A coastal survey and rescue group needs an unmanned helicopter. It will watch shorelines, relay radio and carry supplies to people whom boats can't reach. It flies from small pads and ship decks, and two people bring it there in a van. The group's payload boxes already exist and hang from four M5 screws.

If drive power fails, the aircraft must still come down under control. A remote stop must cut drive power without cutting the controls.

The maker is a small machine and airframe shop. It can't lay up laminates, and it can harden gear teeth but not grind them.

| Need | Target or limit |
|---|---|
| Yearly volume | 12 |
| Payload | 50 kg, box 200 mm high, four M5 on 140 x 110 mm |
| Take-off mass, full payload and energy store | at most 220 kg |
| Endurance with a 10 kg load | 6 h |
| Rotor circle | at most 3.6 m |
| Van space, main blades off | 4.0 m long, 1.4 m wide, 1.4 m high |
| Landing | 1.5 m/s sink rate |
| Controls after loss of drive power | live for 10 min |
| Rotor-head overhaul | not before 200 flight hours |
| Surroundings | -10 to +35 °C, sea air |
| Cost | parts under €90,000 per aircraft; tooling under €30,000 in all |

---

Stations are in mm: x aft of the mast, y to the right, z up from the floor.

**What 220 kg asks of the rotor**

1. **One main rotor, 3.2 m across.** At the 220 kg limit the thrust is 2,160 N over 8.04 m². The ideal hover power is 2,160 x √(2,160 / (2 x 1.225 x 8.04)) = 22.6 kW, or about 32 kW at an assumed efficiency of 0.7. The tail rotor, alternator and drive losses add about 6 kW. A 2.8 m rotor would need 37 kW for lift and 43 kW in all, more than the 41 kW engine below gives. A larger rotor would push the tail rotor further aft. At 3.2 m the blade tips pass 325 ahead of the tail disc.

2. **A tail rotor, not a coaxial pair.** A coaxial pair needs no tail drive, but it doubles the head and pitch controls, the dearest machined work here. Balancing 280 Nm at 2.29 m takes 122 N, for about 2 kW.

3. **A fuel engine, not batteries.** Six hours at about 25 kW with the light load is 150 kWh. At 0.2 kWh/kg that is 750 kg of cells. The bought 41 kW liquid-cooled rotary engine sits in the nose, where it balances the boom.

**From 7,100 to 1,100 rpm between two plates**

4. **Belt, then bevel gears.** The reduction is 54/30 x 43/12 = 6.45. A single bevel stage with the same 12-tooth, module 4.5 pinion would need a wheel 348 across, and the side plates stand 236 apart. The 43-tooth wheel is 194. The engine's 55 Nm is within the clutch's 90 Nm. The input shaft sees 99 Nm, and its two sprag freewheels are rated at 85 Nm each. They let the rotor overrun a dead engine.

5. **Straight, case-hardened teeth.** The shop can mill these and leave them unground, with 0.6 backlash on the main pair. They'll be louder than ground spiral teeth.

6. **Tail shaft in three hangers.** The shaft is a 25 x 1.5 aluminium tube turning at 3,940 rpm. Its longest span between hangers is 526, with a first critical speed near 14,000 rpm on stiff supports. Without the middle hanger the span is 1,046 and that speed falls to about 3,600 rpm, below running speed. Rubber cushions hold the hangers in a 70 x 70 x 2 boom tube, which is also the boom's spar. Their give lowers these speeds, by an amount still to be worked out.

**Blades without a laminating room**

7. **7075 spar, spruce afterbody, brass nose weight.** A solid aluminium aerofoil would weigh about 5.3 kg and pull 5.3 x 0.945 x 115² = 66 kN. The built-up blade weighs about 3.2 kg and pulls 35 kN with its grip. The brass brings the centre of mass ahead of the pitch axis at quarter chord, against flutter. It lies in a pocket whose outer end wall backs up the glue.

8. **Two-blade teetering head.** One hinge serves both blades, and each blade comes off with one bolt for the van. The 16 mm bolt shank carries 35,000 / (2 x 201) = 87 MPa. The pull also passes four M6 flange screws and one M12 in the spindle, at 435 and 415 MPa against a proof stress of 970; their preload and fatigue are to be worked out. A roller thrust bearing in each grip has a static rating of 76 kN. With 4° of cyclic pitch each way it makes 66,000 x 16/360 = 2,930 turns an hour. Its rated life is (33/35)^3.33 x 10⁶ / 2,930 = 280 h, so with these blades it's to be changed at 250 h. That leaves out fretting from such small swings, which a rig run must settle first.

9. **Servos.** Three 14 Nm servos on 35 mm arms give 400 N each at the swashplate. The blades' own pitch moment, estimated at 6 Nm each on 58 mm horns, asks about 210 N in all. The tail blades pull back with 210 N, so the tail servo's arm is only 10 long: 2.1 Nm against 2.7 rated. A second servo of that type works the throttle.

**A frame that carries payload, fuel and landings**

10. **Two 4 mm 6061 side plates.** A load-bearing moulded hull would be lighter, but this shop can't make one. Gearbox, engine, boom yokes and leg saddle all bolt to the plates.

11. **Payload under the mast.** Four posts centred 20 ahead of the mast keep trim nearly unchanged when the load is released. A 3 mm keel with a bonded 5 mm doubler carries payload and tank: 680 N x 415/4 over 1,700 mm³ at the post holes is 42 MPa at 1 g, with all of it at mid-span. Where posts and pads put it, it's 27 MPa, or 110 at the landing's 4 g, against a yield near 160. The posts end inside the skin, as the shells slide on from the side, and a box would meet the skin before it met them. So a 25 mm spacer screws into each post through the skin's 12 mm holes, and takes the box's own M5 screw.

12. **One sprung leg bow.** Rigid legs would pass the landing blow straight to the plates. The bow is 15 mm 7075 plate, rolled to a radius of 135, nine thicknesses. The front legs take 80% of 200 kg, so 1.5 m/s brings 180 J while the rotor still carries the weight. At about 33 N/mm a leg, each foot sees 2.4 kN and the bow sinks 74. At the saddle's end the stress is 2,440 x 485 / 3,450 = 343 MPa, against a yield near 470. A saddle beam takes the bending, not the side plates.

13. **One 24 litre tank under the gearbox.** It sits between firewall and tank frame, close to the mast. Six hours would need about 60 litres, which doesn't fit there.

**Heat, fire and power**

14. **Cooling.** The fan moves 0.5 m³/s through the radiator: 0.5 x 1.2 x 1,005 x 42 K = 25 kW. Whether that covers the engine's heat at 35 °C is to be asked of its maker. Its shroud boxes the battery off from the hot air, and the fan draws outside air past it.

15. **Exhaust.** The silencer lies in a trough in the right flank, with a stainless shield between it and the skin. Its hanger is slotted for 4 mm of growth.

16. **Firewall.** It's 1 mm stainless with a wing each side, ahead of the tank, filler, fuel pumps and filter. With the filler in front of it, a leak there would run onto the engine. Filler and vent sit behind it on the left plate, away from the hot silencer, and are reached through a 50 mm hole in the shell.

17. **Electrics.** A 1.2 kW alternator and a 20 Ah battery share a 28 V bus with fused branches. The stop relay cuts only the engine's branch: ignition, injection, the starter's control and fuel pumps.

**How the pieces are made**

- Cowls, centre and boom shells: 2.5 mm PC-ABS, vacuum-formed with 2° of draft on deck and belly. Twelve sets a year don't repay injection moulds, and simple forms suit the tooling limit.
- Ribs, fins, grille, ducts and tail cones: printed PA12, with brass inserts where skin screws land.
- Plates, trays and firewall: cut flat, folded where needed.
- Gear cases, hub, grips and swashplate: turned and milled.
- Silencer: spun nose, rolled barrel, welded.
- Bought: engine, clutch, belt, freewheels, bearings, servos, radiator, fan, pumps, battery and avionics.

**Cables and hoses**

- Looms pass the firewall through two 36 mm grommeted holes and are tied every 150.
- Starter, battery and regulator leads are pairs of single cores.
- An electric pump sends gearbox oil through a cooler and back into the mast tower.

**Order of assembly**

1. Build both gearboxes on the bench. Back each tail bearing's ring so that no press force passes through its balls.
2. On the left side plate, fit firewall, main gearbox, tank frame, keel, tank, engine and belt.
3. Add leg saddle, avionics, fan, battery and radiator. Close with the right plate, then bolt on the leg bow.
4. Fit swashplate and rotor head, then the finished boom.
5. Fit shells, payload spacers and exhaust, and hang the main blades last.

For service, the battery drops out with its tray once the cowls are off. With the tail cone off, the tail gearbox and shaft draw out aft.

**Check against the brief**

- Volume, 12 a year: the processes suit it; shop hours are to be tested.
- Payload: screw pattern met, at the spacers' lower ends. Box height met at rest, with about 80 under the box; a landing that sinks the bow 74 leaves about 30, to be drop-tested. The 50 kg load is to be proved by a pull test.
- Take-off mass: met on paper. The empty budget is 120 kg; adding up the pieces gives nearer 129, so about 197 kg loaded, of 220. To be weighed.
- Endurance: **missed**. 18 kg / (25 kW x 0.3 kg/kWh) is 2.4 h. With 50 kg aboard, hover takes 32 x (197/220)^1.5 + 6 = 33 kW and the fuel lasts 1.8 h. Six hours needs some 36 litres more, and a quarter on top for that fuel's own weight and a reserve: a second tank of 45 litres, fitted only for light loads. 129 + 69 x 0.75 + 10 is 191 kg, plus that tank. Its place, trim and drag are to be worked out.
- Rotor circle: met, 3.2 m of 3.6.
- Van space: met, 3.59 m of 4.0 long with the tail blades level, 1.26 m of 1.4 over the feet, 1.22 m of 1.4 to the rod aerial. Two people can't safely lift 129 kg, so each aircraft comes with a ramp, a hand winch and two clip-on wheels, which are pinned under the front feet through their 12 mm holes. Each of these feet bears 0.8 x 129 / 2 = 52 kg, so each wheel has a lever that raises its foot. The wheels lift it by 100 at most, to 1.32 m, and leave about 20% of 129 kg, or 26 kg, to lift at the tail strut. Loading is to be tried with the van.
- Landing: to be drop-tested. The tail strut has no spring, so its 20%, or 45 J, bends the boom tube; that stress must be worked out first.
- Controls for 10 min: met with a full battery. With everything on, about 49 A gives some 25 min; 10 min take 8.2 Ah of the 20, so cold and age have room. The descent itself is to be flown, once its sink rate and flare are worked out.
- Remote stop: to be tested. The relay's coil is wired through the radio's termination output, and the servos' branches bypass the relay.
- Overhaul at 200 h: to be tested; 280 h calculated, fretting aside, for the main thrust bearings with the present blades. Blades a tenth wider weigh and pull about a fifth more, which leaves 280 / 1.2^3.33 = 150 h, so they need larger bearings.
- Surroundings: to be tested. The aluminium frames, boom tube and the spars of fin and tailplane are anodised before assembly, and left unsealed where they're glued; bare, they'd need washing after sea flights. The gear cases, couplings, servo arms, tail drive tube and its hangers are bare and do need it; tube and hangers are drawn out aft for that. Both rotor hubs, blade bolts, teeter pin and tail rotor shaft are bare steel and need a coating, still to be chosen.
- Cost: not costed; parts and moulds must be priced before release. Formed shells, metal-and-spruce blades and shared servos serve it.

Weak spots:

- The mean blade lift coefficient is about 0.67 at 197 kg, which leaves little for gusts. The blades must be wider, by a gust sum still to be done; their added pull calls for larger thrust bearings and grips.
- Blade balance depends on the spruce, so planks are weighed and each blade is balanced.
- The tank's vent ends at the filler, some 24 inside the shell's hole, and the electrics lie further aft in the same bay. Whether its vapour clears is to be tested; if it doesn't, the vent must be led out through the skin. The left cowl's notch opens the engine bay some 60 ahead of that hole, so refuelling is for a stopped, cold engine with the key off.
- There's no rotor brake. A disc brake on the tail drive shaft must stop both rotors after landing; its torque and a lock against braking in flight are to be worked out.

The model that follows doesn't have the wider blades, the brake, the second tank or the loading gear yet. I can't release it for flight until the blades with their bearings and grips, and the brake, are done. May the second tank come later, with flights kept well under 2.4 h until then, or 1.8 h with 50 kg aboard?

design.py (build123d, millimetres) builds the pieces and their assembly, and ends with product, the parts list, where each made piece names the folder of its shop programs. Part 1 of 6:

FILE: design.py
import math
from bisect import bisect
from contextlib import contextmanager
from functools import cache
from itertools import accumulate, repeat

from build123d import *


AIRFRAME = Rot(0, 0, 90)
X, Y, Z = Vector(1, 0, 0), Vector(0, 1, 0), Vector(0, 0, 1)

# ---------------------------------------------------------------- skeleton
HUB_Z, ROTOR_R, ROTOR_AZIMUTH, TEETER_POSE, PITCH_POSE = 1040, 1600, 141, 1.8, 10
TAIL_X, TAIL_Y, TAIL_R, TAIL_AZIMUTH, TAIL_PITCH_POSE = 2290, 166, 365, 51, -6
SHAFT_Z, SWASH_Z, SERVO_Z = 612, 866, 745
ENGINE_X, BELT_CENTRES = -300, 128
ENGINE_Z = SHAFT_Z - BELT_CENTRES
PLATE_Y, PLATE_T = 118, 4  # inner face and thickness of the side plates
BOW_X, BOW_Z, STRUT_X = -490, 347, 2010

# ---------------------------------------------------------------- features
PITCH = {2.5: 0.45, 3: 0.5, 4: 0.7, 5: 0.8, 6: 1, 8: 1.25, 10: 1.5, 12: 1.75, 14: 2, 16: 2}
CLEAR = {3: 3.4, 4: 4.5, 5: 5.5, 6: 6.6, 8: 9, 10: 11, 12: 13}
RIVET_HOLE, RIVET_UP, CLINCH_HOLE = 5.1, 14, 6.4
PIECES, FEATURES, BUILDING = {}, {}, []
AL6061, AL7075, AL5052, STEEL, GEAR_STEEL, STAINLESS = "aluminium 6061-T6", "aluminium 7075-T6", "aluminium 5052-H32", "alloy steel 42CrMo4", "case-hardening steel 16MnCr5", "stainless steel 304"
sin, cos, tan = (lambda a, f=f: f(math.radians(a)) for f in (math.sin, math.cos, math.tan))


def piece(name, **entry):
    """Enters a piece in the parts list. Its function runs once, and its turned profile, holes and threads are kept for the shop."""
    def enter(make):
        @cache
        def once():
            BUILDING.append(FEATURES.setdefault(name, {"holes": [], "threads": []}))
            part = make()
            BUILDING.pop()
            return part
        once.name = name
        PIECES[name] = (once, entry)
        return once
    return enter


def made(name, material, finish, **entry):
    return piece(name, folder=name.lower().replace(" ", "_"), material=material, finish=finish, **entry)


def bought(name, sold_as, finish=None, **entry):
    return piece(name, bought=sold_as, **({"finish": finish} if finish else {}), **entry)


def block(x0, x1, y0, y1, z0, z1):
    return Solid.make_box(abs(x1 - x0), abs(y1 - y0), abs(z1 - z0), Plane((min(x0, x1), min(y0, y1), min(z0, z1))))


def rod(a, b, d):
    a, b = Vector(a), Vector(b)
    return Solid.make_cylinder(d / 2, (b - a).length, Plane(a, z_dir=b - a))


def cut(*shapes):
    add(list(shapes), mode=Mode.SUBTRACT)


def outline(points, r=0):
    """A flat face through (x, y) corners, rounded by r or by a corner's third number."""
    face = Face(Wire.make_polygon([p[:2] for p in points]))
    for radius in {p[2] if len(p) > 2 else r for p in points} - {0}:
        corners = [p[:2] for p in points if (p[2] if len(p) > 2 else r) == radius]
        face = face.fillet_2d(radius, [v for v in face.vertices() if any(math.dist((v.X, v.Y), c) < 1e-4 for c in corners)])
    return face if face.normal_at().Z > 0 else -face


def window(x0, x1, y0, y1, r):
    return outline([(x0, y0), (x1, y0), (x1, y1), (x0, y1)], r)


def disc(x, y, d):
    return Face(Wire.make_circle(d / 2, Plane((x, y, 0))))


def oblong(a, b, d):
    a, b = Vector(a), Vector(b)
    along = (b - a).normalized() * (d / 2)
    side = Vector(-along.Y, along.X)
    return Face(Wire([Edge.make_line(a - side, b - side), Edge.make_three_point_arc(b - side, b + along, b + side), Edge.make_line(b + side, a + side), Edge.make_three_point_arc(a + side, a - along, a - side)]))


def prism(face, z0, z1, plane=Plane.XY):
    return Solid.extrude(plane.offset(z0) * face, plane.z_dir * (z1 - z0))


def radial(angle, r, z):
    return Vector(r * cos(angle), r * sin(angle), z)


def circle_of(pcd, count, z, start=0):
    return [radial(start + 360 * k / count, pcd / 2, z) for k in range(count)]


def thread(d, a, b, male=False, pitch=None):
    BUILDING[-1]["threads"].append({"male": male, "d": d, "pitch": pitch or PITCH[d], "from": list(Vector(a)), "to": list(Vector(b))})


def drilled(d, spots, along, depth, ream=False, through=True):
    """along: the way in, or one way for each spot."""
    holes = list(zip(map(Vector, spots), along if isinstance(along, list) else repeat(along)))
    cut(*(rod(spot - way * 0.6, spot + way * depth, d) for spot, way in holes))
    BUILDING[-1]["holes"].extend(dict(at=spot, along=way, d=d, depth=depth, ream=ream, through=through) for spot, way in holes)


def tapped(d, spots, along, depth, through=False, pitch=None):
    pitch, spots = pitch or PITCH[d], [Vector(spot) for spot in spots]
    cut(*(rod(spot - along * 0.6, spot + along * depth, d) for spot in spots))
    if not through:
        cut(*(rod(spot, spot + along * (depth + 2 * pitch), d - pitch) for spot in spots))
    for spot in spots:
        thread(d, spot, spot + along * depth, pitch=pitch)
        BUILDING[-1]["holes"].append(dict(at=spot, along=along, d=d, depth=depth, tap=pitch, through=through))


def routed(faces, plane, depth):
    """Openings, drawn on plane and cut against its normal."""
    cut(*(prism(face, 0, -depth, plane) for face in faces))
    BUILDING[-1].setdefault("openings", []).extend((face, plane, depth) for face in faces)


def turned(outside, inside=(), edge=0.5, threads=()):
    """A body turned about Z. Steps are (d, z0, z1), with d a pair for a cone; outer edges are chamfered by edge. threads: (d, pitch, z0, z1), outside."""
    steps = lambda rows: [(r / 2, z) for d, *ends in rows for r, z in zip(d if isinstance(d, tuple) else (d, d), ends)]
    outer, inner = steps(outside), steps(inside)
    low, high = outer[0][1], outer[-1][1]
    if not inner or inner[0][1] > low:
        inner = [(0, low), (0, inner[0][1] if inner else high), *inner]
    if inner[-1][1] < high:
        inner += [(0, inner[-1][1]), (0, high)]
    corners = outer + inner[::-1]
    corners = [Vector(p) for p, q in zip(corners, corners[1:] + corners[:1]) if math.dist(p, q) > 1e-6]
    profile = []
    for a, p, b in zip(corners[-1:] + corners, corners, corners[1:] + corners[:1]):
        u, v = (a - p).normalized(), (b - p).normalized()
        size = max([edge, *(0.7 * pitch for d, pitch, z0, z1 in threads if abs(p.X - d / 2) < 1e-6 and z0 <= p.Y <= z1)])
        size = min(size, 0.45 * (a - p).length, 0.45 * (b - p).length)
        profile += [p + u * size, p + v * size] if size and p.X > 0 and u.cross(v).Z < -0.9 else [p]
    revolve(Face(Wire.make_polygon([(p.X, 0, p.Y) for p in profile])), Axis.Z)
    BUILDING[-1].update(profile=[(p.X, p.Y) for p in profile], turned_threads=threads)
    for d, pitch, z0, z1 in threads:
        thread(d, (0, 0, z0), (0, 0, z1), True, pitch)


def keyseat(d, width, depth, z0, z1):
    cut(prism(oblong((0, z0 + width / 2), (0, z1 - width / 2), width - 0.02), d / 2 - depth, d, Plane.YZ))


def allowance(angle, r, t):
    return math.radians(abs(angle)) * (r + (0.38 if r <= t else 0.43 if r <= 3 * t else 0.5) * t)


def folded(flat, t, bends=()):
    """A sheet cut to the flat outline and folded about lines across X: (x of the line, angle, inner radius). It stays flat at x = 0."""
    BUILDING[-1].update(flat=flat, thickness=t, bends=bends)
    if not bends:
        return add(prism(flat, 0, t))
    strip = lambda a, b: flat & window(min(a, b), max(a, b), -2000, 2000, 0)
    parts = []
    for way in (1, -1):
        place, x = Location(), 0
        for line, angle, r in sorted((b for b in bends if b[0] * way > 0), key=lambda b: abs(b[0])):
            start, length = line - way * allowance(angle, r, t) / 2, allowance(angle, r, t)
            parts += [place * prism(f, 0, t) for f in strip(x, start).faces()]
            axis = Axis((start, 0, t + r if angle > 0 else -r), (0, -way if angle > 0 else way, 0))
            for span in (f.bounding_box() for f in strip(start, start + way * length).faces()):
                parts.append(place * Solid.revolve(Face(Wire.make_polygon([(start, y, z) for y, z in ((span.min.Y, 0), (span.max.Y, 0), (span.max.Y, t), (span.min.Y, t))])), abs(angle), axis))
            place, x = place * Pos(axis.position) * Rot(0, -way * angle, 0) * Pos(-axis.position) * Pos(-way * length, 0, 0), start + way * length
        parts += [place * prism(f, 0, t) for f in strip(x, way * 3000).faces()]
    add(parts)


def pierced(face, *openings, holes=()):
    """A flat with openings, and round holes (d, places)."""
    return (face - [*openings, *(disc(x, y, d) for d, spots in holes for x, y, *_ in spots)]).face()


def channel(width, flange, length, t, rivets, *openings, holes=(), span=None, fixing=RIVET_HOLE):
    """A U of that outer width and flange height, its web on the XY plane. length and the flanges' span are (y0, y1); rivets: their y in each flange, RIVET_UP above the web's back."""
    start, turn = width / 2 - 2 * t, allowance(90, t, t)
    out = lambda height: start + turn + height - 2 * t
    flat = window(-out(flange), out(flange), *(span or length), 3)
    if span:
        flat = (flat + window(1 - start, start - 1, *length, 3)).face()
    folded(pierced(flat, *openings, holes=[*holes, (fixing, [(way * out(RIVET_UP), y) for way in (1, -1) for y in rivets])]), t, [(way * (start + turn / 2), 90, t) for way in (1, -1)])


def at(origin, z_dir=Z, x_dir=None):
    return Location(Plane(Vector(origin), x_dir=x_dir, z_dir=z_dir))


def point(place, p):
    return (place * Pos(Vector(p))).position


def way_of(place, d):
    return point(place, d) - place.position


# ---------------------------------------------------------------- standard parts
CAP_HEADS = {3: (5.5, 2.5), 4: (7, 3), 5: (8.5, 4), 6: (10, 5), 8: (13, 6), 10: (16, 8), 12: (18, 10), 14: (21, 12)}
NUTS = {4: (7, 2, 5), 6: (10, 3, 7), 8: (13, 4, 9.2), 10: (16, 5, 11.4), 14: (21, 7, 17)}  # across flats, height of the thin nut and of the lock nut
WASHERS = {5: (10, 5.3, 1), 6: (12, 6.4, 1.6), 8: (16, 8.4, 1.6), 10: (20, 10.5, 2), 14: (28, 15, 2.5)}


def hexagon(af, z0, z1):
    return prism(outline([(p.X, p.Y) for p in circle_of(af / cos(30), 6, 0)]), z0, z1)


def spun(points):
    return Solid.revolve(Face(Wire.make_polygon([(r, 0, z) for r, z in points])), 360, Axis.Z)


def screw(d, length, kind="Cap"):
    return screw_of(kind, d, length)


# Standard, class and finish. A screw that has no lock nut is set in threadlocker; those of the exhaust are wired.
SCREW_KINDS = {"Cap": ("ISO4762", "12.9", "zinc steel"), "Exhaust": ("ISO4762", "A4", "stainless steel"), "Button": ("ISO7380", "A2", "stainless steel"), "Set": ("ISO4026", "45H", "blackened steel")}


@cache
def screw_of(kind, d, length):
    norm, grade, finish = SCREW_KINDS[kind]

    @bought(f"{kind} screw M{d}x{length}", f"{norm} M{d}x{length} {grade}", finish)
    def make():
        head, key = CAP_HEADS[d]
        tip = min(0.1 * d, 0.6)
        shank = [(0, -length), (d / 2 - tip, -length), (d / 2, tip - length)]
        with BuildPart() as p:
            if norm == "ISO4762":
                add(spun([*shank, (d / 2, 0), (head / 2, 0), (head / 2, 0.9 * d), (0.45 * head, d), (0, d)]))
                cut(hexagon(key, 0.45 * d, d))
            elif kind == "Button":
                add(spun([*shank, (d / 2, 0), (0.95 * d, 0), (0.95 * d, 0.1 * d), (0.75 * d, 0.37 * d), (0.42 * d, 0.55 * d), (0, 0.55 * d)]))
                cut(hexagon(0.62 * d, 0.2 * d, d))
            else:
                add(spun([*shank, (d / 2, 0), (0, 0)]))
                cut(hexagon(0.55 * d, -0.44 * d, 0))
        return p.part
    return make


@cache
def nut(d, lock=False):
    @bought(f"{'Lock' if lock else 'Thin'} nut M{d}", f"{'ISO7040' if lock else 'ISO4035'} M{d}", "stainless steel")
    def make():
        flats, height = NUTS[d][0], NUTS[d][1 + lock]
        with BuildPart() as p:
            add([hexagon(flats, 0, height * (0.75 if lock else 1)), rod((0, 0, 0), (0, 0, height), 0.95 * flats)])
            cut(rod((0, 0, 0), (0, 0, height), d))
        return p.part
    return make


@cache
def plain_part(name, sold_as, outside, bore, length, finish="stainless steel", **entry):
    """A washer, dowel, seal or other plain round standard part, from z = 0 up."""
    @bought(name, sold_as, finish, **entry)
    def make():
        with BuildPart() as p:
            turned([(outside, 0, length)], [(bore, 0, length)] if bore else (), 0.5 if length > 2.5 else 0)
        return p.part
    return make


def dowel(d, length):
    return plain_part(f"Dowel {d}x{length}", f"ISO2338 {d}x{length}", d, 0, length)


def spring_pin(d, length):
    """Drawn as it sits; free, it is 0.25 larger than its hole."""
    return plain_part(f"Spring pin {d}x{length}", f"coiled spring pin {d}x{length} to ISO 8750", d, d / 2, length, "blackened steel")


def washer(d):
    return plain_part(f"Washer M{d}", f"ISO7089 M{d}", *WASHERS[d])


@cache
def insert(d, length):
    @bought(f"Insert M{d}", f"INSERT M{d}x{length}", "brass")
    def make():
        with BuildPart() as p:
            turned([(d + 1, -length, 0)], [(d, -length, 0)], 0)
        return p.part
    return make


@cache
def grommet(hole, bore, t):
    """It sits in a sheet that lies from z = 0 to t."""
    @bought(f"Grommet {hole}x{t:g}", f"grommet for a hole of {hole} in {t:g} thick, bore {bore}, FKM", "black rubber", material="rubber FKM")
    def make():
        with BuildPart() as p:
            turned([(hole + 2, -1.5, 0), (hole + 0.3, 0, t), (hole + 4, t, t + 2)], [(bore, -1.5, t + 2)], 0.4)
        return p.part
    return make


def lip_seal(d, outside):
    return plain_part(f"Lip seal {d}", f"radial shaft seal {d}x{outside}x7 FKM", outside, d, 7, "black rubber", material="rubber FKM")


@cache
def bearing(code, d, outside, width, sold_as=None, cup=None, inner_width=None):
    """The inner and the outer ring of a bearing; a taper bearing's cup is the narrower, its back on z = 0. Balls or rollers, cage and seals go with the outer."""
    race, groove, cup, face = d + 0.32 * (outside - d), outside - 0.32 * (outside - d), cup or width, width - (inner_width or width)

    @bought(f"Bearing {code} inner", sold_as or f"BEARING {code}", "steel")
    def inner():
        with BuildPart() as p:
            turned([(race, face, width)], [(d, face, width)])
        return p.part

    @bought(f"Bearing {code} outer", sold_as or f"BEARING {code}", "steel")
    def outer():
        with BuildPart() as p:
            turned([(outside, 0, cup)], [(groove, 0, 0.3), (race + 0.06, 0.3, cup - 0.3), (groove, cup - 0.3, cup)])
        return p.part
    return inner, outer


@cache
def thrust_bearing(code, d, outside, width, sold_as):
    """The shaft washer, which lies on top, and the housing washer with the rollers."""
    def half(kind, outer, bore, z0, z1):
        @bought(f"Thrust bearing {code} {kind}", f"{sold_as}, {d}x{outside}x{width}", "steel")
        def make():
            with BuildPart() as p:
                turned([(outer, z0, z1)], [(bore, z0, z1)], 0.3)
            return p.part
        return make
    return half("shaft washer", outside - 0.6, d, 0.7 * width, width), half("housing washer", outside, d + 0.4, 0, 0.7 * width)


ROD_ENDS = {6: (13, 12, 20, 30), 4: (9, 8, 14, 24)}  # ball, its width, eye, length to the foot


@cache
def rod_end(d):
    """The ball, bored along Z, and the housing, whose tapped shank points along X."""
    ball, width, eye, length = ROD_ENDS[d]
    sold_as = f"rod end M{d}, female, wide ball"

    @bought(f"Rod end M{d} ball", sold_as, "steel")
    def make_ball():
        with BuildPart() as p:
            Sphere(ball / 2)
            add(block(-eye, eye, -eye, eye, -width / 2, width / 2), mode=Mode.INTERSECT)
            add(rod((0, 0, -width / 2), (0, 0, width / 2), d + 2))
            cut(rod((0, 0, -width), (0, 0, width), d + 0.02))
        return p.part

    @bought(f"Rod end M{d} housing", sold_as, "steel")
    def make_housing():
        with BuildPart() as p:
            add([rod((0, 0, -d / 2), (0, 0, d / 2), eye), block(0, eye / 2 + 4, -d / 2, d / 2, 0.4 - d / 2, d / 2 - 0.4), rod((eye / 2 + 3, 0, 0), (length, 0, 0), 1.6 * d)])
            Sphere(ball / 2 + 0.03, mode=Mode.SUBTRACT)
            tapped(d, [(length, 0, 0)], -X, 2.2 * d)
        return p.part
    return make_ball, make_housing


@cache
def rivet(grip, d=5):
    @bought(f"Rivet {d}x{grip}", f"RIVET {d}x{grip}", "aluminium")
    def make():
        head = [(d / 2, 0), (0.874 * d, 0), (0.52 * d, 0.44 * d), (0, 0.6 * d)]
        with BuildPart() as p:
            add(spun([*((r, -grip - z) for r, z in head[::-1]), *head]))
        return p.part
    return make


@bought("Clinch nut M5", "CLINCH M5", "stainless steel")
def make_clinch_nut():
    with BuildPart() as p:
        turned([(CLINCH_HOLE, -0.9, 0), (8.7, 0, 2)], [(5, -0.9, 2)], 0)
    return p.part

# ---------------------------------------------------------------- hull lines
WALL = 2.5
COWL_SEAM, BOOM_SEAM, SEAM_GAP = -215, 595, 0.6
TAIL_SEAM = 2215  # the tail cone comes off for the gearbox and its servo
SHELLS = {"cowl": (-1000, COWL_SEAM - SEAM_GAP), "centre": (COWL_SEAM, BOOM_SEAM), "boom": (BOOM_SEAM + SEAM_GAP, 2500)}
BOND = 0.2  # the glue line under the skin
DRAFT = tan(2)
# Round the flank's edge, from the belly round the tail and over the nose: x, z, the chamfer's width and depth, the crown beyond it
FLANK_EDGE = [(80, 354, 34, 28, 12), (240, 377, 35, 30, 12), (420, 440, 42, 34, 10), (620, 512, 55, 42, 7), (850, 572, 72, 52, 4), (1050, 595, 80, 58, 2),
              (1300, 600, 78, 54, 1), (1750, 597, 72, 44, 1), (2080, 594, 65, 37, 1), (2250, 592, 60, 34, 1), (2340, 592, 52, 33, 1), (2372, 600, 38, 32, 1),
              (2380, 613, 32, 32, 1), (2370, 627, 36, 32, 1), (2345, 634, 44, 33, 1), (2250, 644, 45, 33, 1), (2080, 660, 47, 34, 1), (1850, 682, 48, 35, 2),
              (1500, 710, 47, 35, 3), (1180, 735, 45, 35, 5), (850, 763, 40, 35, 11), (560, 786, 36, 33, 19), (250, 806, 36, 32, 27), (0, 816, 36, 31, 32),
              (-200, 806, 39, 31, 36), (-380, 782, 38, 31, 36), (-560, 738, 35, 31, 38), (-710, 685, 33, 30, 35), (-800, 639, 31, 30, 27), (-858, 599, 31, 32, 17),
              (-884, 573, 31, 35, 11), (-892, 550, 31, 36, 9), (-879, 525, 32, 35, 9), (-835, 490, 33, 31, 10), (-760, 450, 34, 28, 12), (-640, 408, 33, 28, 12),
              (-500, 377, 35, 28, 12), (-340, 358, 35, 28, 12), (-140, 349, 35, 28, 12)]
EDGE_RUN = [0, *accumulate(math.dist(a[:2], b[:2]) for a, b in zip(FLANK_EDGE, FLANK_EDGE[1:] + FLANK_EDGE[:1]))]
HULL_SPANS = {"cowl": ([(23, 39)], range(-980, -79, 60)), "centre": ([(37, 43), (20, 25)], range(-380, 761, 60)), "boom": ([(2, 22)], range(460, 2441, 60))}  # rows of FLANK_EDGE, flank stations
# Flank: x, half width, height of the widest line
FLANK_ROWS = [(-990, 70, 565), (-895, 125, 565), (-800, 170, 565), (-700, 201, 565), (-550, 226, 565), (-400, 237, 565), (-250, 240, 565), (-100, 236, 565), (100, 222, 567),
              (300, 200, 571), (500, 172, 582), (800, 127, 612), (1000, 103, 630), (1300, 82, 640), (1700, 66, 632), (2100, 56, 620), (2500, 50, 610)]
FLANK_BULGE = 1050  # the flank falls in by the square of the height over this
# Rotor fairing: x, top, half width 94 under the top
HUMP_ROWS = [(-520, 812, 100), (-450, 853, 102), (-380, 890, 108), (-300, 927, 116), (-200, 957, 122), (-110, 965, 128), (0, 962, 128), (150, 945, 120), (300, 915, 107),
             (420, 883, 94), (500, 857, 86), (580, 822, 80)]
HUMP_FALL, HUMP_BLEND, EDGE_R, RIM_R, FLOOR_R = 94, 14, 18, 8, 9
TROUGH_R, TROUGH_FRONT, TROUGH_REAR = 72, (-200, 258, 590), (480, 248, 574)  # the silencer's bed in each flank
TROUGH_WAY = (Vector(TROUGH_REAR) - Vector(TROUGH_FRONT)).normalized()
# Pressed-in scoops: three points in the plane of the floor, its outline, and how far each wall leans out per mm of height
CHEEK = ([(-862, 146, 585), (-860, 147, 531), (-728, 158, 550)], [(-875, 584), (-872, 534), (-716, 492), (-776, 606)], (0.3, 0.55, 1.0, 0.55))
BOOM_SCOOP = ([(1000, 98, 704), (1012, 102, 648), (770, 110, 650)], [(1030, 650), (1020, 696), (800, 694), (758, 620)], (1.2, 1.2, 1.2, 1.2))


def between(rows, x, column):
    """The column's value at x, on a smooth curve through the rows."""
    k = min(max(bisect([r[0] for r in rows], x) - 1, 0), len(rows) - 2)
    rate = lambda i: (rows[min(i + 1, len(rows) - 1)][column] - rows[max(i - 1, 0)][column]) / (rows[min(i + 1, len(rows) - 1)][0] - rows[max(i - 1, 0)][0])
    h = rows[k + 1][0] - rows[k][0]
    t = (x - rows[k][0]) / h
    return (1 + 2 * t) * (1 - t) ** 2 * rows[k][column] + t * (1 - t) ** 2 * h * rate(k) + t * t * (3 - 2 * t) * rows[k + 1][column] + t * t * (t - 1) * h * rate(k + 1)


def flank(x, z):
    return between(FLANK_ROWS, x, 1) - (z - between(FLANK_ROWS, x, 2)) ** 2 / FLANK_BULGE


def hump(x, y):
    return between(HUMP_ROWS, x, 1) - DRAFT * y - HUMP_FALL * abs(y / between(HUMP_ROWS, x, 2)) ** 3.6


def ways(points):
    """The direction at each point of the closed curve through them: one point for each row of FLANK_EDGE."""
    curve = Edge.make_spline(points, periodic=True, parameters=EDGE_RUN).geom_adaptor()
    return [(Vector(curve.Value(s + 0.01)) - Vector(curve.Value(s - 0.01))) / 0.02 for s in EDGE_RUN[:-1]]


def ring(points, spans):
    """The stretches of that curve between the rows named, shut by straight lines."""
    rates, curves = ways(points), []
    for a, b in spans:
        rows = [k % len(points) for k in range(a, b + 1)]
        run = [0, *accumulate(EDGE_RUN[k + 1] - EDGE_RUN[k] for k in rows[:-1])]
        curves.append(Edge.make_spline([points[k] for k in rows], [rates[rows[0]] * run[-1], rates[rows[-1]] * run[-1]], parameters=[s / run[-1] for s in run], scale=False))
    return Wire([e for c, d in zip(curves, curves[1:] + curves[:1]) for e in (c, Edge.make_line(c @ 1, d @ 0))])


def sunk(points, across, depth, level=False):
    """A ring's points moved depth into the hull; across is the surface's way toward the flank. With level they keep their y."""
    normals = [a.cross(t).normalized() for t, a in zip(ways(points), across)]
    normals = [n if n.Y > 0 else -n for n in normals]
    return [p - (Vector(n.X, 0, n.Z) / (1 - n.Y ** 2) if level else n) * depth for p, n in zip(points, normals)]


def section_loft(surface, stations, spots, depth, close):
    """A solid under surface(x, t), sunk by depth, lofted through plane sections; close gives the corners that shut each section."""
    wires = []
    for x in stations:
        points = []
        for t in spots:
            n = (surface(x + 1, t) - surface(x - 1, t)).cross(surface(x, t + 0.002) - surface(x, t - 0.002)).normalized()
            points.append(surface(x, t) - Vector(0, n.Y, n.Z) * (depth / (1 - n.X ** 2)))
        corners = [points[-1], *close(points), points[0]]
        wires.append(Wire([Edge.make_spline(points, parameters=list(spots)), *(Edge.make_line(a, b) for a, b in zip(corners, corners[1:]))]))
    return Solid.make_loft(wires)


def scoop(floor, outline, leans, grow):
    """The room that a pressed-in scoop takes, grown on all sides."""
    a, b, c = map(Vector, floor)
    up = (b - a).cross(c - a).normalized()
    up = up if up.Y > 0 else -up
    corners = [Vector(x, a.Y - (up.X * (x - a.X) + up.Z * (z - a.Z)) / up.Y, z) for x, z in outline]
    middle = sum(corners, Vector()) / len(corners)
    room = Solid.make_cylinder(300, 70, Plane(middle - up * grow, z_dir=up))
    for p, q, lean in zip(corners, corners[1:] + corners[:1], leans):
        out = (q - p).cross(up).normalized()
        out = ((out if out.dot(p - middle) > 0 else -out) - up * lean).normalized()
        room = room.split(Plane(p + out * grow, z_dir=out), Keep.BOTTOM)
    return room.fillet(FLOOR_R + grow, [e for e in room.edges() if (e.center() - middle).dot(up) < 60])


@cache
def hull_faces(depth, module):
    """Three bodies, sunk by depth, that give the right half of the hull its flank, its chamfer, and its deck and belly."""
    spans, stations = HULL_SPANS[module]
    edge = [Vector(x, flank(x, z), z) for x, z, *_ in FLANK_EDGE]
    outward = [Vector(t.Z, 0, -t.X).normalized() for t in ways(edge)]
    brow = [p + n * row[2] - Vector(0, row[3], 0) for p, n, row in zip(edge, outward, FLANK_EDGE)]
    bows = [min(max(row[4] - DRAFT * p.Y, 0) / p.Y ** 2, 0.0013) if p.Y > 35 else 0 for p, row in zip(brow, FLANK_EDGE)]
    decks = []
    for y in (-8, 119, 246):
        points = [Vector(p.X, y, p.Z) + n * (DRAFT * (p.Y - y) + k * (p.Y ** 2 - y * y)) for p, n, k in zip(brow, outward, bows)]
        decks.append(ring(sunk(points, [Vector(0, 1, 0) - n * (DRAFT + 2 * k * y) for n, k in zip(outward, bows)], depth, True), spans))
    slants = [b - a for a, b in zip(brow, edge)]
    low = sunk([a - s * ((row[4] + 12) / row[2]) for a, s, row in zip(brow, slants, FLANK_EDGE)], slants, depth)
    high = sunk([a + s * 1.15 for a, s in zip(brow, slants)], slants, depth)
    chamfer = Solid.make_loft([ring(r, spans) for r in ([Vector(p.X, -40, p.Z) for p in low], low, high, [Vector(p.X, 300, p.Z) for p in high])], ruled=True)
    rise = lambda x, t: between(FLANK_ROWS, x, 2) - t * between([(-990, 240), (-500, 360), (300, 360), (1000, 240), (2500, 150)], x, 1)
    side = section_loft(lambda x, t: Vector(x, flank(x, rise(x, t)), rise(x, t)), stations, (-1, -0.5, 0, 0.5, 1), depth,
                        lambda p: [Vector(p[0].X, -60, p[-1].Z), Vector(p[0].X, -60, p[0].Z)])
    return side, chamfer, Solid.make_loft(decks)


@cache
def fairing(depth):
    reach = lambda x, t: t * between(HUMP_ROWS, x, 2)
    return section_loft(lambda x, t: Vector(x, -reach(x, t), hump(x, -reach(x, t))), range(-520, 581, 50), (-1.06, -0.96, -0.85, -0.73, -0.6, -0.45, -0.28, -0.1, 0.08), -depth,
                        lambda p: [Vector(p[0].X, p[-1].Y, p[0].Z - 10), Vector(p[0].X, p[0].Y - 20, p[0].Z - 10)])


@cache
def hull(depth, x0, x1, y0=0):
    """The right half of the hull from x0 to x1, sunk by depth."""
    slab = block(x0, x1, y0, 300, 0, 1100)
    side, chamfer, deck = hull_faces(depth, "cowl" if x0 < -300 else "centre" if x1 < 700 else "boom")
    inner = lambda edges: [e for e in edges if e.center().Y > y0 + 1 and x0 + 1 < e.center().X < x1 - 1]
    body = (((deck & slab) & side) & chamfer).solid()
    body = body.fillet(EDGE_R - depth, inner(body.edges()))
    if x0 < HUMP_ROWS[-1][0] - 40 and x1 > HUMP_ROWS[0][0]:
        top = fairing(depth) & slab
        joined = (body + top).solid()
        crease = inner(new_edges(body, top, combined=joined))
        body = joined.fillet(HUMP_BLEND + depth, crease) if crease and depth <= WALL and x1 > -400 else joined
    dents = [scoop(*CHEEK, depth)] if x0 < -900 and x1 > -700 else []
    if x0 < 700 and x1 > 1100:
        body = body - scoop(*BOOM_SCOOP, depth)
    if x0 < 0 < x1:
        front, rear = Vector(TROUGH_FRONT), Vector(TROUGH_REAR)
        dents.append(rod(front - (rear - front) * 0.2, rear + (rear - front) * 0.3, 2 * (TROUGH_R + depth)))
    for dent in dents:
        dented = (body - dent).solid()
        body = dented.fillet(RIM_R - depth, [e for e in new_edges(body, dent, combined=dented) if e.center().X > x0 + 1])
    return body.solid()


@cache
def skin(x0, x1):
    """The halves that come off leave a hair's gap between them; those of the boom are bonded edge to edge."""
    seam = (0.15 if x0 > BOOM_SEAM else BOND) / 2
    outside, inside = (hull(depth, x0, x1, seam).faces() for depth in (0, WALL))
    lies_in = lambda face, plane: face.geom_type == GeomType.PLANE and face.is_coplanar(plane)
    ends = (Plane.YZ.offset(x0), Plane.YZ.offset(x1), Plane.XZ.offset(-seam))
    rims = [rim for plane in ends for face in outside if lies_in(face, plane) for rim in (face - [f for f in inside if lies_in(f, plane)]).faces()]
    return Solid(Shell([*rims, *(face for face in outside + inside if not any(lies_in(face, plane) for plane in ends))]))


def lining(x0, x1, thickness, box):
    """What lies inside box of a layer that fits against the right skin's inner face."""
    return (hull(WALL + BOND, x0, x1) & box) - hull(WALL + BOND + thickness, x0 - 2, x1 + 2, -2)


def both_halves(half):
    return half + half.mirror(Plane.XZ)


def on_hull(start, way):
    """Where a line first meets the right half of the hull, and the outward normal there."""
    start = Vector(start)
    body = hull(0, *next(span for span in SHELLS.values() if start.X < span[1]))
    return min(body.find_intersection_points(Axis(start, way)), key=lambda hit: (hit[0] - start).length)

# ---------------------------------------------------------------- bevel gears
CROWN, PINION = (4.5, 43, 12, 26, 0.6, 1.45, -0.3, 22.5), (4.5, 12, 43, 26, 1.2, 0.85, 0.3, 22.5)
TAIL_WHEEL, TAIL_PINION = (3.5, 15, 13, 11, 0.85, 1.1, 0, 25), (3.5, 13, 15, 11, 0.85, 1.1, 0, 25)
BACKLASH = {CROWN[0]: 0.6, TAIL_WHEEL[0]: 0.35}  # by module; the teeth are milled and hardened, not ground


def cone(gear):
    """Pitch cone angle and cone distance."""
    m, teeth, mate = gear[:3]
    return math.degrees(math.atan2(teeth, mate)), m / 2 * math.hypot(teeth, mate)


def on_cone(gear, height, small=False):
    """Diameter and distance from the apex of the place that lies height modules above the pitch cone, at the large or the small end."""
    angle, distance = cone(gear)
    scale = 1 - small * gear[3] / distance
    return 2 * scale * (distance * sin(angle) + height * gear[0] * cos(angle)), scale * (distance * cos(angle) - height * gear[0] * sin(angle))


def gap_plane(gear):
    """The plane square to the pitch line of the gap on +X, at the large end: its y runs up the tooth."""
    angle, distance = cone(gear)
    along = Vector(sin(angle), 0, cos(angle))
    return Plane(along * distance, x_dir=-Y, z_dir=along)


def gap_flank(gear):
    """Root, middle and top of a gap's flank in that plane: a spherical involute."""
    m, teeth, _, _, addendum, dedendum, shift, pressure = gear
    angle, distance = cone(gear)
    pitch, base, plane = math.radians(angle), math.asin(sin(angle) * cos(pressure)), gap_plane(gear)
    roll = lambda g: math.acos(math.cos(g) / math.cos(base)) / math.sin(base) - math.acos(math.tan(base) / math.tan(g)) if g > base else 0
    points = []
    for height in (-dedendum, (addendum - dedendum) / 2 + 0.1, addendum + 0.25):
        g = pitch + math.atan(height * m / distance)
        turn = (math.pi / 2 - 2 * shift * tan(pressure) + BACKLASH[m] / 2 / m) / teeth + roll(g) - roll(pitch)
        ray = Vector(math.sin(g) * math.cos(turn), -math.sin(g) * math.sin(turn), math.cos(g))
        points.append(plane.to_local_coords(ray * (distance / ray.dot(plane.z_dir))))
    return [(points[0].X, -dedendum * m), *((p.X, p.Y) for p in points[1:])]


def bevel_teeth(gear, first):
    """Cuts the gaps, the first at that angle from +X."""
    plane, (_, distance), flank_points = gap_plane(gear), cone(gear), gap_flank(gear)
    wires = []
    for reach in (distance - gear[3] - 4, distance + 2):
        right, left = ([plane.from_local_coords((way * x, y)) * (reach / distance) for x, y in flank_points] for way in (1, -1))
        wires.append(Wire([Edge.make_three_point_arc(*right), Edge.make_line(right[2], left[2]), Edge.make_three_point_arc(*left[::-1]), Edge.make_line(left[0], right[0])]))
    gap = Solid.make_loft(wires, ruled=True)
    cut(*(Rot(0, 0, first + 360 * k / gear[1]) * gap for k in range(gear[1])))
    BUILDING[-1].update(gear=gear, first=first)


def pinion_steps(gear, back):
    """The turned blank of a pinion: face cone and back cone, ending at back."""
    (small, z_small), (large, z_large) = on_cone(gear, gear[4], True), on_cone(gear, gear[4])
    return [((small, large), z_small, z_large), ((large, large - 2 * (back - z_large) / tan(cone(gear)[0])), z_large, back)]


# ---------------------------------------------------------------- main gearbox
# z runs from the gears' apex. The pinion dips in oil, filled through the sight plug's hole; the upper mast bearing is packed with grease.
# A pump draws the oil from half way along the sump, where it stands nose up or nose down, through a cooler that takes the box's 700 W, into the tower, where it runs down through the lower bearing onto the crown wheel.
# Joint faces and plugs are closed with flange sealant.
CROWN_WEB, CROWN_BACK, CROWN_PCD, CROWN_PIN = 34, 44, 54, 8
MAST_D, MAST_SEAT, MAST_BEARINGS, MAST_FLATS, TEETER_HOLE, TEETER_BUSH = 30, 35, (63, 131), 24, 12, 16
JOINT_Z, CASE_BORE, CASE_PCD, TOWER_TOP, TOWER_PCD, SLEEVE_TOP = 42, 204, 221, 151, 73, 292
CASE_FEET = [(x, 22) for x in (-56, 56)]
CASE_FRONT, CASE_REAR, QUILL_PCD, QUILL_END, CAP_PCD, REAR_PCD = 126, 116, 88, 174, 62, 56
INPUT_BEARINGS, FREEWHEELS, INPUT_END, INPUT_TAIL = (112, 157), (194, 209), 223, 168
TAPER_WIDTH, OIL_WAY = 16.25, (5, 29)  # of a pinion bearing; width and reach of the groove under the pair
QUILL_SHOULDER = (INPUT_BEARINGS[0] + TAPER_WIDTH, INPUT_BEARINGS[1] + 15 - TAPER_WIDTH)
FREEWHEEL_SEAT, COUPLING_KEY = 3.1, (2, 22)  # depth of the keyseat; the key from the shaft's end
PICKUP_AT, DRAIN_AT, SIGHT_AT, BREATHER_Z, SUMP_Z = Vector(56, 56, 4), Vector(36, -42, -31), Vector(0, -42, -18), 118, -44
SUCTION_AT, FEED_AT = Vector(-10, -DRAIN_AT.Y, DRAIN_AT.Z), Vector(-42, 0, 92)
GUIDE_BOSS, GUIDE_PCD, GUIDE_EARS = 177, 54, (90, 180, 270)  # the guide collar's seat and its screws, counted from the nose
COLLAR_PIN, DRIVER_Z, TEETER_STOP_PIN = 5, 308, 397
CASE_TROUGH = window(21 - CASE_FRONT, CASE_REAR - 18, -36, 36, 11)
SEAT = 0.01  # by which a bearing's seat is tight
MAST_TOP = HUB_Z - SHAFT_Z + 30
b32007, b6002, b6005 = bearing("32007", 35, 62, 18, "taper roller bearing 32007, 35x62x18", cup=14), bearing("6002", 15, 32, 9), bearing("6005", 25, 47, 12)
b30205 = bearing("30205", 25, 52, TAPER_WIDTH, "taper roller bearing 30205, 25x52x16.25", cup=13, inner_width=15)


@made("Crown wheel", GEAR_STEEL, "steel")
def make_crown_wheel():
    (small, z_small), (large, z_large), (heel, z_heel), (toe, z_toe) = on_cone(CROWN, CROWN[4], True), on_cone(CROWN, CROWN[4]), on_cone(CROWN, -2), on_cone(CROWN, -2, True)
    with BuildPart() as p:
        turned([((small, large), z_small, z_large), ((large, heel), z_large, z_heel), ((heel, 172), z_heel, CROWN_BACK)],
               [((small - 1, toe), z_small, z_toe), (toe, z_toe, CROWN_WEB), (MAST_SEAT, CROWN_WEB, CROWN_BACK)], 0.6)
        bevel_teeth(CROWN, 180 - ROTOR_AZIMUTH)
        drilled(CLEAR[8], circle_of(CROWN_PCD, 6, CROWN_BACK), -Z, CROWN_BACK - CROWN_WEB)
        drilled(CROWN_PIN, circle_of(CROWN_PCD, 3, CROWN_BACK, 30), -Z, CROWN_BACK - CROWN_WEB)
        drilled(24, circle_of(104, 8, CROWN_BACK), -Z, CROWN_BACK - CROWN_WEB)
    return p.part


@made("Mast", STEEL, "blackened steel")
def make_mast():
    nut_z, hub = MAST_BEARINGS[1] + 18, HUB_Z - SHAFT_Z
    with BuildPart() as p:
        turned([(MAST_SEAT - 0.04, CROWN_WEB + 1, CROWN_BACK), (72, CROWN_BACK, 56), (43, 56, MAST_BEARINGS[0]), (MAST_SEAT + SEAT, MAST_BEARINGS[0], nut_z - 2),
                ((MAST_SEAT + SEAT, MAST_SEAT), nut_z - 2, nut_z), (MAST_SEAT, nut_z, nut_z + 10), (MAST_D, nut_z + 10, MAST_TOP)],
               [(18, CROWN_WEB + 1, 235)], threads=[(MAST_SEAT, 1.5, nut_z, nut_z + 10)])
        cut(*(block(-20, 20, way * MAST_FLATS / 2, way * 20, hub - 27, MAST_TOP) for way in (1, -1)))
        drilled(TEETER_HOLE, [(0, MAST_FLATS / 2, hub)], -Y, MAST_FLATS, ream=True)
        drilled(COLLAR_PIN, [(0, MAST_D / 2, z) for z in (DRIVER_Z, TEETER_STOP_PIN)], -Y, MAST_D, ream=True)
        tapped(8, circle_of(CROWN_PCD, 6, CROWN_BACK), Z, 12, through=True)
        drilled(CROWN_PIN, circle_of(CROWN_PCD, 3, CROWN_BACK, 30), Z, 12)
        tapped(6, [(0, 0, MAST_TOP)], -Z, 15)
    return p.part


@made("Gear case", AL6061, "aluminium")
def make_gear_case():
    with BuildPart() as p:
        with BuildSketch(Plane.XY.offset(PICKUP_AT.Z)) as plan:
            Circle(CASE_BORE / 2 + 6)
            with PolarLocations(CASE_PCD / 2 - 5, 8, 22.5):
                SlotOverall(24, 14)
            for x, _ in CASE_FEET:
                add(window(min(x * 0.6, x * 1.22), max(x * 0.6, x * 1.22), -PLATE_Y, PLATE_Y, 3))
            add(window(-CASE_FRONT, CASE_REAR, -42, 42, 3))
            add(window(-CASE_FRONT, -80, -52, 52, 3))
            add(window(80, CASE_REAR, -52, 52, 3))
        extrude(amount=JOINT_Z - PICKUP_AT.Z)
        add(prism(window(-CASE_FRONT, CASE_REAR, SIGHT_AT.Y, -SIGHT_AT.Y, 3), SUMP_Z, PICKUP_AT.Z))
        fillet([e for e in p.edges().filter_by(Axis.Z) if e.is_interior and e.center().Z > PICKUP_AT.Z], 6.5)
        cut(rod((0, 0, 12), (0, 0, JOINT_Z), CASE_BORE), prism(CASE_TROUGH, SUMP_Z + 7, JOINT_Z))
        cut(rod((-CASE_FRONT, 0, 0), (-90, 0, 0), 68), rod((CASE_REAR, 0, 0), (90, 0, 0), 40))
        tapped(5, circle_of(CASE_PCD, 8, JOINT_Z, 22.5), -Z, 11)
        for way in (1, -1):
            tapped(10, [(x, way * PLATE_Y, z) for x, z in CASE_FEET], Y * -way, 18)
        tapped(6, [(-CASE_FRONT, s.X, s.Y) for s in circle_of(QUILL_PCD, 4, 0, 45)], X, 14)
        tapped(5, [(CASE_REAR, s.X, s.Y) for s in circle_of(REAR_PCD, 4, 0, 45)], -X, 9)
        tapped(8, [PICKUP_AT], Z, 8, through=True)
        tapped(10, [DRAIN_AT, SIGHT_AT], Y, 6, through=True)
        tapped(10, [SUCTION_AT], -Y, 6, through=True)
    return p.part


@made("Gear case bell", AL6061, "aluminium")
def make_gear_case_bell():
    """The cups of the mast bearings stand back to back, pressed against one shoulder."""
    shoulder, seat = (MAST_BEARINGS[0] + 18, MAST_BEARINGS[1]), 62 - 2 * SEAT
    with BuildPart() as p:
        turned([(CASE_BORE - 0.05, JOINT_Z - 4, JOINT_Z), (233, JOINT_Z, JOINT_Z + 8), (209, JOINT_Z + 8, 53), ((209, 84), 53, 70), (84, 70, TOWER_TOP)],
               [(196, JOINT_Z - 4, 48), ((196, 80), 48, 59), (seat, 59, shoulder[0]), (56, *shoulder), (seat, shoulder[1], TOWER_TOP)])
        drilled(CLEAR[5], circle_of(CASE_PCD, 8, JOINT_Z + 8, 22.5), -Z, 8)
        tapped(5, circle_of(TOWER_PCD, 6, TOWER_TOP, 30), -Z, 13)
        tapped(6, [(42, 0, BREATHER_Z)], -X, 14.2, through=True)
        tapped(10, [FEED_AT], X, 14.5, through=True)
    return p.part


def spacer(name, material, outside, bore, length, finish="aluminium"):
    @made(name, material, finish)
    def make():
        with BuildPart() as p:
            turned([(outside, 0, length)], [(bore, 0, length)], min(0.5, (outside - bore) / 8))
        return p.part
    return make


# The mast nut and the pulley's screw clamp the inner rings on steel spacers, which are faced at assembly: 0.03 of preload on the mast, and no play on the pinion, whose pair tightens as it warms.
make_mast_spacer = spacer("Mast spacer", STEEL, 43, MAST_SEAT + 0.1, MAST_BEARINGS[1] - MAST_BEARINGS[0] - 18, "steel")
make_input_inner_spacer = spacer("Input inner spacer", STEEL, 32, 25.1, INPUT_BEARINGS[1] - INPUT_BEARINGS[0] - 15, "steel")
make_seal_sleeve = spacer("Seal sleeve", STEEL, 32, 25.07, FREEWHEELS[0] - INPUT_BEARINGS[1] - 15, "steel")  # hardened, and plunge-ground for the seal's lip
make_shaft_washer = spacer("Shaft washer", STEEL, 32, CLEAR[10], 4, "steel")


@made("Swash guide", AL7075, "dark grey anodised aluminium")
def make_swash_guide():
    """Caps the tower, carries the mast seal, and is the sleeve on which the swashplate's ball slides."""
    with BuildPart() as p:
        turned([(61.92, TOWER_TOP - 2, TOWER_TOP), (84, TOWER_TOP, TOWER_TOP + 8), (62, TOWER_TOP + 8, GUIDE_BOSS), (34.95, GUIDE_BOSS, SLEEVE_TOP)],
               [(56, TOWER_TOP - 2, 163), (47, 163, 170), (31, 170, SLEEVE_TOP)])
        drilled(CLEAR[5], circle_of(TOWER_PCD, 6, TOWER_TOP + 8, 30), -Z, 8)
        tapped(4, [radial(180 + angle, GUIDE_PCD / 2, GUIDE_BOSS) for angle in GUIDE_EARS], -Z, 8)
    return p.part


@bought("Mast nut", "self-locking shaft nut M35x1.5", "steel")
def make_mast_nut():
    with BuildPart() as p:
        turned([(43, 0, 1), (52, 1, 8)], [(MAST_SEAT, 0, 8)])
        cut(*(Rot(0, 0, 90 * k) * block(24, 27, -2.5, 2.5, 0, 8) for k in range(4)))
        thread(MAST_SEAT, (0, 0, 0), (0, 0, 8), pitch=1.5)
    return p.part


@made("Input shaft", GEAR_STEEL, "steel")
def make_input_shaft():
    """The pinion is cut on it. Z points forward; the thin end goes on to the tail."""
    teeth = pinion_steps(PINION, 99)
    with BuildPart() as p:
        turned([(15 + SEAT, -INPUT_TAIL, -CASE_REAR - 2), (19, -CASE_REAR - 2, teeth[0][1]), *teeth, (32, 99, INPUT_BEARINGS[0]), (25 + SEAT, INPUT_BEARINGS[0], INPUT_END)])
        bevel_teeth(PINION, 180 / PINION[1])
        keyseat(25, 8, FREEWHEEL_SEAT, FREEWHEELS[0] + 1, INPUT_END - 3)
        keyseat(15, 5, 3, *(z - INPUT_TAIL for z in COUPLING_KEY))
        tapped(10, [(0, 0, INPUT_END)], -Z, 18)
    return p.part


@made("Input quill", AL6061, "aluminium")
def make_input_quill():
    """The cups stand back to back against one shoulder. The oil way, on +X, is fitted downward: it joins both sides of each bearing to the sump."""
    mouth, seat, (width, reach) = INPUT_BEARINGS[0] - 4, 52 - 2 * SEAT, OIL_WAY
    with BuildPart() as p:
        turned([(67.95, mouth, CASE_FRONT), (102, CASE_FRONT, CASE_FRONT + 8), (72, CASE_FRONT + 8, QUILL_END)], [(seat, mouth, QUILL_SHOULDER[0]), (46, *QUILL_SHOULDER), (seat, QUILL_SHOULDER[1], QUILL_END)])
        cut(block(0, reach, -width / 2, width / 2, mouth, QUILL_END))
        drilled(CLEAR[6], circle_of(QUILL_PCD, 4, CASE_FRONT + 8, 45), -Z, 8)
        tapped(4, circle_of(CAP_PCD, 4, QUILL_END, 45), -Z, 10)
    return p.part


@made("Input cap", AL6061, "aluminium")
def make_input_cap():
    with BuildPart() as p:
        turned([(51.95, QUILL_END - 2, QUILL_END), (72, QUILL_END, QUILL_END + 8)], [(45, QUILL_END - 2, QUILL_END + 6), (36, QUILL_END + 6, QUILL_END + 8)])
        drilled(CLEAR[4], circle_of(CAP_PCD, 4, QUILL_END + 8, 45), -Z, 8)
    return p.part

@made("Rear cap", AL6061, "aluminium")
def make_rear_cap():
    """Its bearing floats, as the case grows and shrinks more than the shaft."""
    with BuildPart() as p:
        turned([(39.95, -6, 0), (68, 0, 6), (42, 6, 22)], [(32 + 2 * SEAT, -6, 12), (28, 12, 19), (18, 19, 22)])
        drilled(CLEAR[5], circle_of(REAR_PCD, 4, 6, 45), -Z, 6)
    return p.part


def plug(name, sold_as, d, length, head, finish, bore=0):
    @bought(name, sold_as, finish)
    def make():
        with BuildPart() as p:
            add([rod((0, 0, -length), (0, 0, 0), d), hexagon(d + 4, 0, 4), rod((0, 0, 4), (0, 0, head), d + 2)])
            if bore:
                cut(rod((0, 0, -length), (0, 0, head), bore))
            thread(d, (0, 0, 0), (0, 0, -length), True)
        return p.part
    return make


make_drain_plug = plug("Drain plug", "magnetic drain plug M10 with oil temperature probe", 10, 6, 4.5, "brass")
make_tail_drain_plug = plug("Tail drain plug", "magnetic drain plug M10", 10, 6, 4.5, "brass")
make_oil_union = plug("Oil union", "hose union M10", 10, 8, 14, "brass", 5)
make_sight_plug = plug("Sight plug", "oil sight plug M10", 10, 6, 6, "brass")
make_breather = plug("Breather", "gearbox breather M6", 6, 8, 12, "brass")
make_speed_pickup = plug("Speed pickup", "Hall gear-tooth sensor M8, 28 V, two channels", 8, 14, 22, "stainless steel")

# ---------------------------------------------------------------- belt stage and engine
BELT_PITCH, BELT_W, BELT_X, SMALL_TEETH, LARGE_TEETH, CLUTCH_PCD = 8, 36, -210, 30, 54, 57
PULLEY_KEYWAY, RETAINER_PCD = 29.2, 59
BELT_TAKE_UP = (-2, 6)  # the engine slides in its slots: down to tighten the belt, up to slip it off the large pulley
pulley_d = lambda teeth: round(teeth * BELT_PITCH / math.pi - 1.37, 2)  # HTD 8M
HTD_GROOVE = (3.6, 2.7, 6, 0.8)  # depth, root radius, flare of a flank, tip radius
ENGINE_SHOULDER = (32, -12, 3)  # diameter and ends of the shaft's shoulder, from the engine's rear face
ENGINE_MOUNTS = [(-25, 70), (-145, -60)]  # x and z from the engine's rear face and axis
PORT_AT, PORT_BOLTS = Vector(-150, 60, 125), 56
THROTTLE_AT, THROTTLE_SERVO_Y = Vector(-60, 10, 143), -58
SMALL_SERVO_HOLES, SHAFT_FLAT = [(-12, -38), (40, -16)], 3.2


def belt_teeth(teeth, length):
    """Cuts the rim to the HTD 8M form: round grooves, flared flanks and rounded tips."""
    (depth, root, flare, tip), rim = HTD_GROOVE, pulley_d(teeth) / 2
    along, inward = radial(flare, 1, 0), radial(flare + 90, 1, 0)
    foot = X * (rim - depth + root) + inward * root
    beside = foot + inward * tip
    centre = beside + along * (math.sqrt(beside.dot(along) ** 2 - beside.length ** 2 + (rim - tip) ** 2) - beside.dot(along))
    flank_top, crest = centre - inward * tip, centre.normalized() * rim
    bend = centre + (centre.normalized() - inward).normalized() * tip
    other = lambda p: Vector(p.X, -p.Y)
    pitch = [Edge.make_three_point_arc(other(crest), other(bend), other(flank_top)), Edge.make_line(other(flank_top), other(foot)), Edge.make_three_point_arc(other(foot), X * (rim - depth), foot),
             Edge.make_line(foot, flank_top), Edge.make_three_point_arc(flank_top, bend, crest), Edge.make_three_point_arc(crest, radial(180 / teeth, rim, 0), other(crest).rotate(Axis.Z, 360 / teeth))]
    add(prism(Face(Wire([Rot(0, 0, 360 * k / teeth) * edge for k in range(teeth) for edge in pitch])), -1, length + 1), mode=Mode.INTERSECT)


@made("Large pulley", AL7075, "dark grey anodised aluminium")
def make_large_pulley():
    with BuildPart() as p:
        turned([(pulley_d(LARGE_TEETH) + 1.2, 0, 40)], [(46, 0, 4), (51.97, 4, 40)])
        belt_teeth(LARGE_TEETH, 40)
        cut(block(0, PULLEY_KEYWAY, -4.02, 4.02, 0, 40))
        drilled(25, circle_of(90, 8, 40, 22.5), -Z, 40)
        tapped(3, circle_of(RETAINER_PCD, 4, 40, 45), -Z, 7)
    return p.part


@made("Freewheel retainer", AL6061, "aluminium")
def make_freewheel_retainer():
    with BuildPart() as p:
        turned([(51.9, -6, 0), (66, 0, 3)], [(46, -6, 3)])
        drilled(CLEAR[3], circle_of(RETAINER_PCD, 4, 3, 45), -Z, 3)
    return p.part


@made("Small pulley", AL7075, "dark grey anodised aluminium")
def make_small_pulley():
    with BuildPart() as p:
        turned([(pulley_d(SMALL_TEETH) + 1.2, 0, 40)], [(42, 0, 4), (47, 4, 40)])
        belt_teeth(SMALL_TEETH, 40)
        drilled(CLEAR[5], circle_of(CLUTCH_PCD, 6, 40), -Z, 40)
    return p.part


make_pulley_spacer = spacer("Pulley spacer", AL6061, 46.9, 42, 12)
# The engine shaft's end screw clamps the pulley's inner rings and the clutch's hub against the shaft's shoulder, through two steel spacers
make_clutch_spacer = spacer("Clutch spacer", STEEL, 32, 25.1, 4, "steel")
make_pulley_inner_spacer = spacer("Pulley inner spacer", STEEL, 32, 25.1, 12, "steel")


@made("Pulley flange", STAINLESS, "stainless steel")
def make_pulley_flange():
    with BuildPart() as p:
        folded(pierced(disc(0, 0, 88), disc(0, 0, 42), holes=[(CLEAR[5], circle_of(CLUTCH_PCD, 6, 0))]), 2)
    return p.part


@bought("Freewheel", "sprag freewheel bearing CSK25-PP, keyed in both rings, 25x52x15, 85 Nm", "steel")
def make_freewheel():
    with BuildPart() as p:
        turned([(52, 0, 15)], [(25, 0, 15)])
        cut(block(0, 14.5, -4, 4, 0, 15), block(24, 27, -4, 4, 0, 15))
    return p.part


def key(width, height, length):
    @bought(f"Key {width}x{length}", f"parallel key DIN 6885 {width}x{height}x{length}", "steel")
    def make():
        with BuildPart() as p:
            add(prism(oblong((0, width / 2), (0, length - width / 2), width), 0, height, Plane.YZ))
        return p.part
    return make


make_freewheel_key, make_feather_key, make_coupling_key = key(8, 5, 25), key(5, 5, 45), key(5, 5, COUPLING_KEY[1] - COUPLING_KEY[0])


@bought("Belt", "toothed belt 600-8M, 36 wide, carbon cord", "black rubber", material="rubber")
def make_belt():
    def loop(grow):
        large, small = pulley_d(LARGE_TEETH) / 2 + grow, pulley_d(SMALL_TEETH) / 2 + grow
        s = (large - small) / BELT_CENTRES
        c = math.sqrt(1 - s * s)
        top, bottom = [(way * large * c, -large * s) for way in (1, -1)], [(way * small * c, -BELT_CENTRES - small * s) for way in (1, -1)]
        return Face(Wire([Edge.make_three_point_arc(top[0], (0, large), top[1]), Edge.make_line(top[1], bottom[1]), Edge.make_three_point_arc(bottom[1], (0, -BELT_CENTRES - small), bottom[0]), Edge.make_line(bottom[0], top[0])]))
    with BuildPart() as p:  # its teeth are left off
        add(prism(loop(2.5), -BELT_W / 2, BELT_W / 2))
        cut(prism(loop(0.02), -BELT_W, BELT_W))
    return p.part


ENGINE = "rotary engine (Wankel motor) 294 cc, 41 kW at 7100 rpm, liquid cooled, with injection, coolant pump, starter and 28 V 1.2 kW alternator"


@bought("Engine", ENGINE, "aluminium", material="aluminium", grams=26800)
def make_engine():
    with BuildPart() as p:
        for x0, length, grow in ((0, 170, -8), (0, 16, 0), (-38, 8, 0), (-54, 62, -2), (-124, 8, 0), (-154, 16, 0)):  # end plates, rotor housing and its ribs
            with BuildSketch(Plane.YZ.offset(x0)):
                Ellipse(100 + grow, 108 + grow)
            extrude(amount=-length)
        add([rod((-170, 0, 0), (-235, 0, 0), 130), rod((-30, -72, -72), (-215, -72, -72), 56), rod((-165, 62, -62), (-210, 62, -62), 60)])  # alternator, starter, coolant pump
        add([rod((x, -PLATE_Y, z), (x, PLATE_Y, z), 28) for x, z in ENGINE_MOUNTS])
        add(block(PORT_AT.X - 26, PORT_AT.X + 26, 15, PORT_AT.Y, 60, PORT_AT.Z + 38))
        add(block(THROTTLE_AT.X - 30, THROTTLE_AT.X + 30, THROTTLE_AT.Y - 28, THROTTLE_AT.Y + 28, 80, THROTTLE_AT.Z - 25))
        add(block(THROTTLE_AT.X - 20, THROTTLE_AT.X + 56, THROTTLE_SERVO_Y - 48, THROTTLE_SERVO_Y - 2, 50, THROTTLE_AT.Z - 13))
        add([rod((x, -80, 0), (x, -112, 0), 16) for x in (-72, -98)])  # spark plugs
        cut(rod((0, 0, 0), (-150, 0, 0), 25.06), rod((0, 0, 0), (ENGINE_SHOULDER[1] - 1, 0, 0), ENGINE_SHOULDER[0] + 0.06))
        cut(rod(PORT_AT, PORT_AT - Y * 30, 35), rod(THROTTLE_AT, THROTTLE_AT - Z * 55, 36))
        for way in (1, -1):
            tapped(10, [(x, way * PLATE_Y, z) for x, z in ENGINE_MOUNTS], Y * -way, 20)
        tapped(8, [PORT_AT + Z * (way * PORT_BOLTS / 2) for way in (1, -1)], -Y, 16)
        tapped(5, [THROTTLE_AT + (way * 23, way * 21, -25) for way in (1, -1)], -Z, 12)
        tapped(3, [THROTTLE_AT + (x, THROTTLE_SERVO_Y + z, -13) for x, z in SMALL_SERVO_HOLES], -Z, 11)
    return p.part


@bought("Engine shaft", ENGINE, "steel", grams=1000)
def make_engine_shaft():
    end = BELT_X - ENGINE_X + 19  # short of the pulley's face, so that the washer bears on the inner ring
    with BuildPart() as p:
        turned([(25, -150, ENGINE_SHOULDER[1]), ENGINE_SHOULDER, (25, ENGINE_SHOULDER[2], end)])
        add(block(10, 15.5, -4, 4, 8, 40))
        tapped(10, [(0, 0, end)], -Z, 20)
    return p.part


@bought("Clutch", "centrifugal clutch 120 mm, 90 Nm, engaging at 2500 rpm, bore 25", "steel", grams=2200)
def make_clutch():
    with BuildPart() as p:
        turned([(40, ENGINE_SHOULDER[2], 14), (120, 14, 58), (88, 58, BELT_X - ENGINE_X - 20)], [(25, ENGINE_SHOULDER[2], BELT_X - ENGINE_X - 20)])
        cut(block(0, 15.8, -4, 4, 0, 80))
        tapped(5, circle_of(CLUTCH_PCD, 6, BELT_X - ENGINE_X - 20), -Z, 11)
    return p.part


@bought("Throttle body", "throttle body 36 mm", "aluminium", grams=280)
def make_throttle_body():
    with BuildPart() as p:
        add([prism(window(-30, 30, -28, 28, 6), -25, -19), rod((0, 0, -25), (0, 0, 40), 44), rod((0, -28, 0), (0, 28, 0), 16)])
        cut(rod((0, 0, -25), (0, 0, 40), 36), rod((0, -30, 0), (0, 24, 0), 8.04))
        drilled(CLEAR[5], [(way * 23, way * 21, -19) for way in (1, -1)], -Z, 6)
    return p.part


@bought("Throttle butterfly", "throttle body 36 mm", "brass", grams=30)
def make_throttle_butterfly():
    with BuildPart() as p:
        add([rod((0, -42, 0), (0, 24, 0), 8), rod((0, 0, -0.6), (0, 0, 0.6), 35.4)])
        cut(block(-4, 4, -42, -31, SHAFT_FLAT, 5))
    return p.part


@made("Throttle coupling", AL6061, "aluminium")
def make_throttle_coupling():
    with BuildPart() as p:
        turned([(18, 0, 24)], [(8.02, 0, 24)])
        tapped(4, [(9, 0, z) for z in (6, 18)], -X, 6, through=True)
    return p.part


@bought("Air filter", "air filter 110 x 60 in a rubber body, drawing through its top face, with clamp, neck 44", "black rubber", material="rubber NBR", grams=260)
def make_air_filter():
    with BuildPart() as p:
        turned([(52, 0, 18), (110, 18, 24), (104, 24, 72), (110, 72, 78)], [(44, 0, 15), (38, 15, 70)])
    return p.part


SMALL_SERVO = "brushless servo 26 mm, 24 V 1 A (18 to 32 V), 2.7 Nm rated, 5 Nm peak, CAN, absolute encoder"


@bought("Small servo", SMALL_SERVO, "black anodised aluminium", grams=255)
def make_small_servo():
    with BuildPart() as p:
        add(prism(window(-18, 54, -13, 13, 2), -46, 0))
        cut(rod((0, 0, 0), (0, 0, -10), 8.04))
        drilled(CLEAR[3], [(x, 13, z) for x, z in SMALL_SERVO_HOLES], -Y, 26)
    return p.part
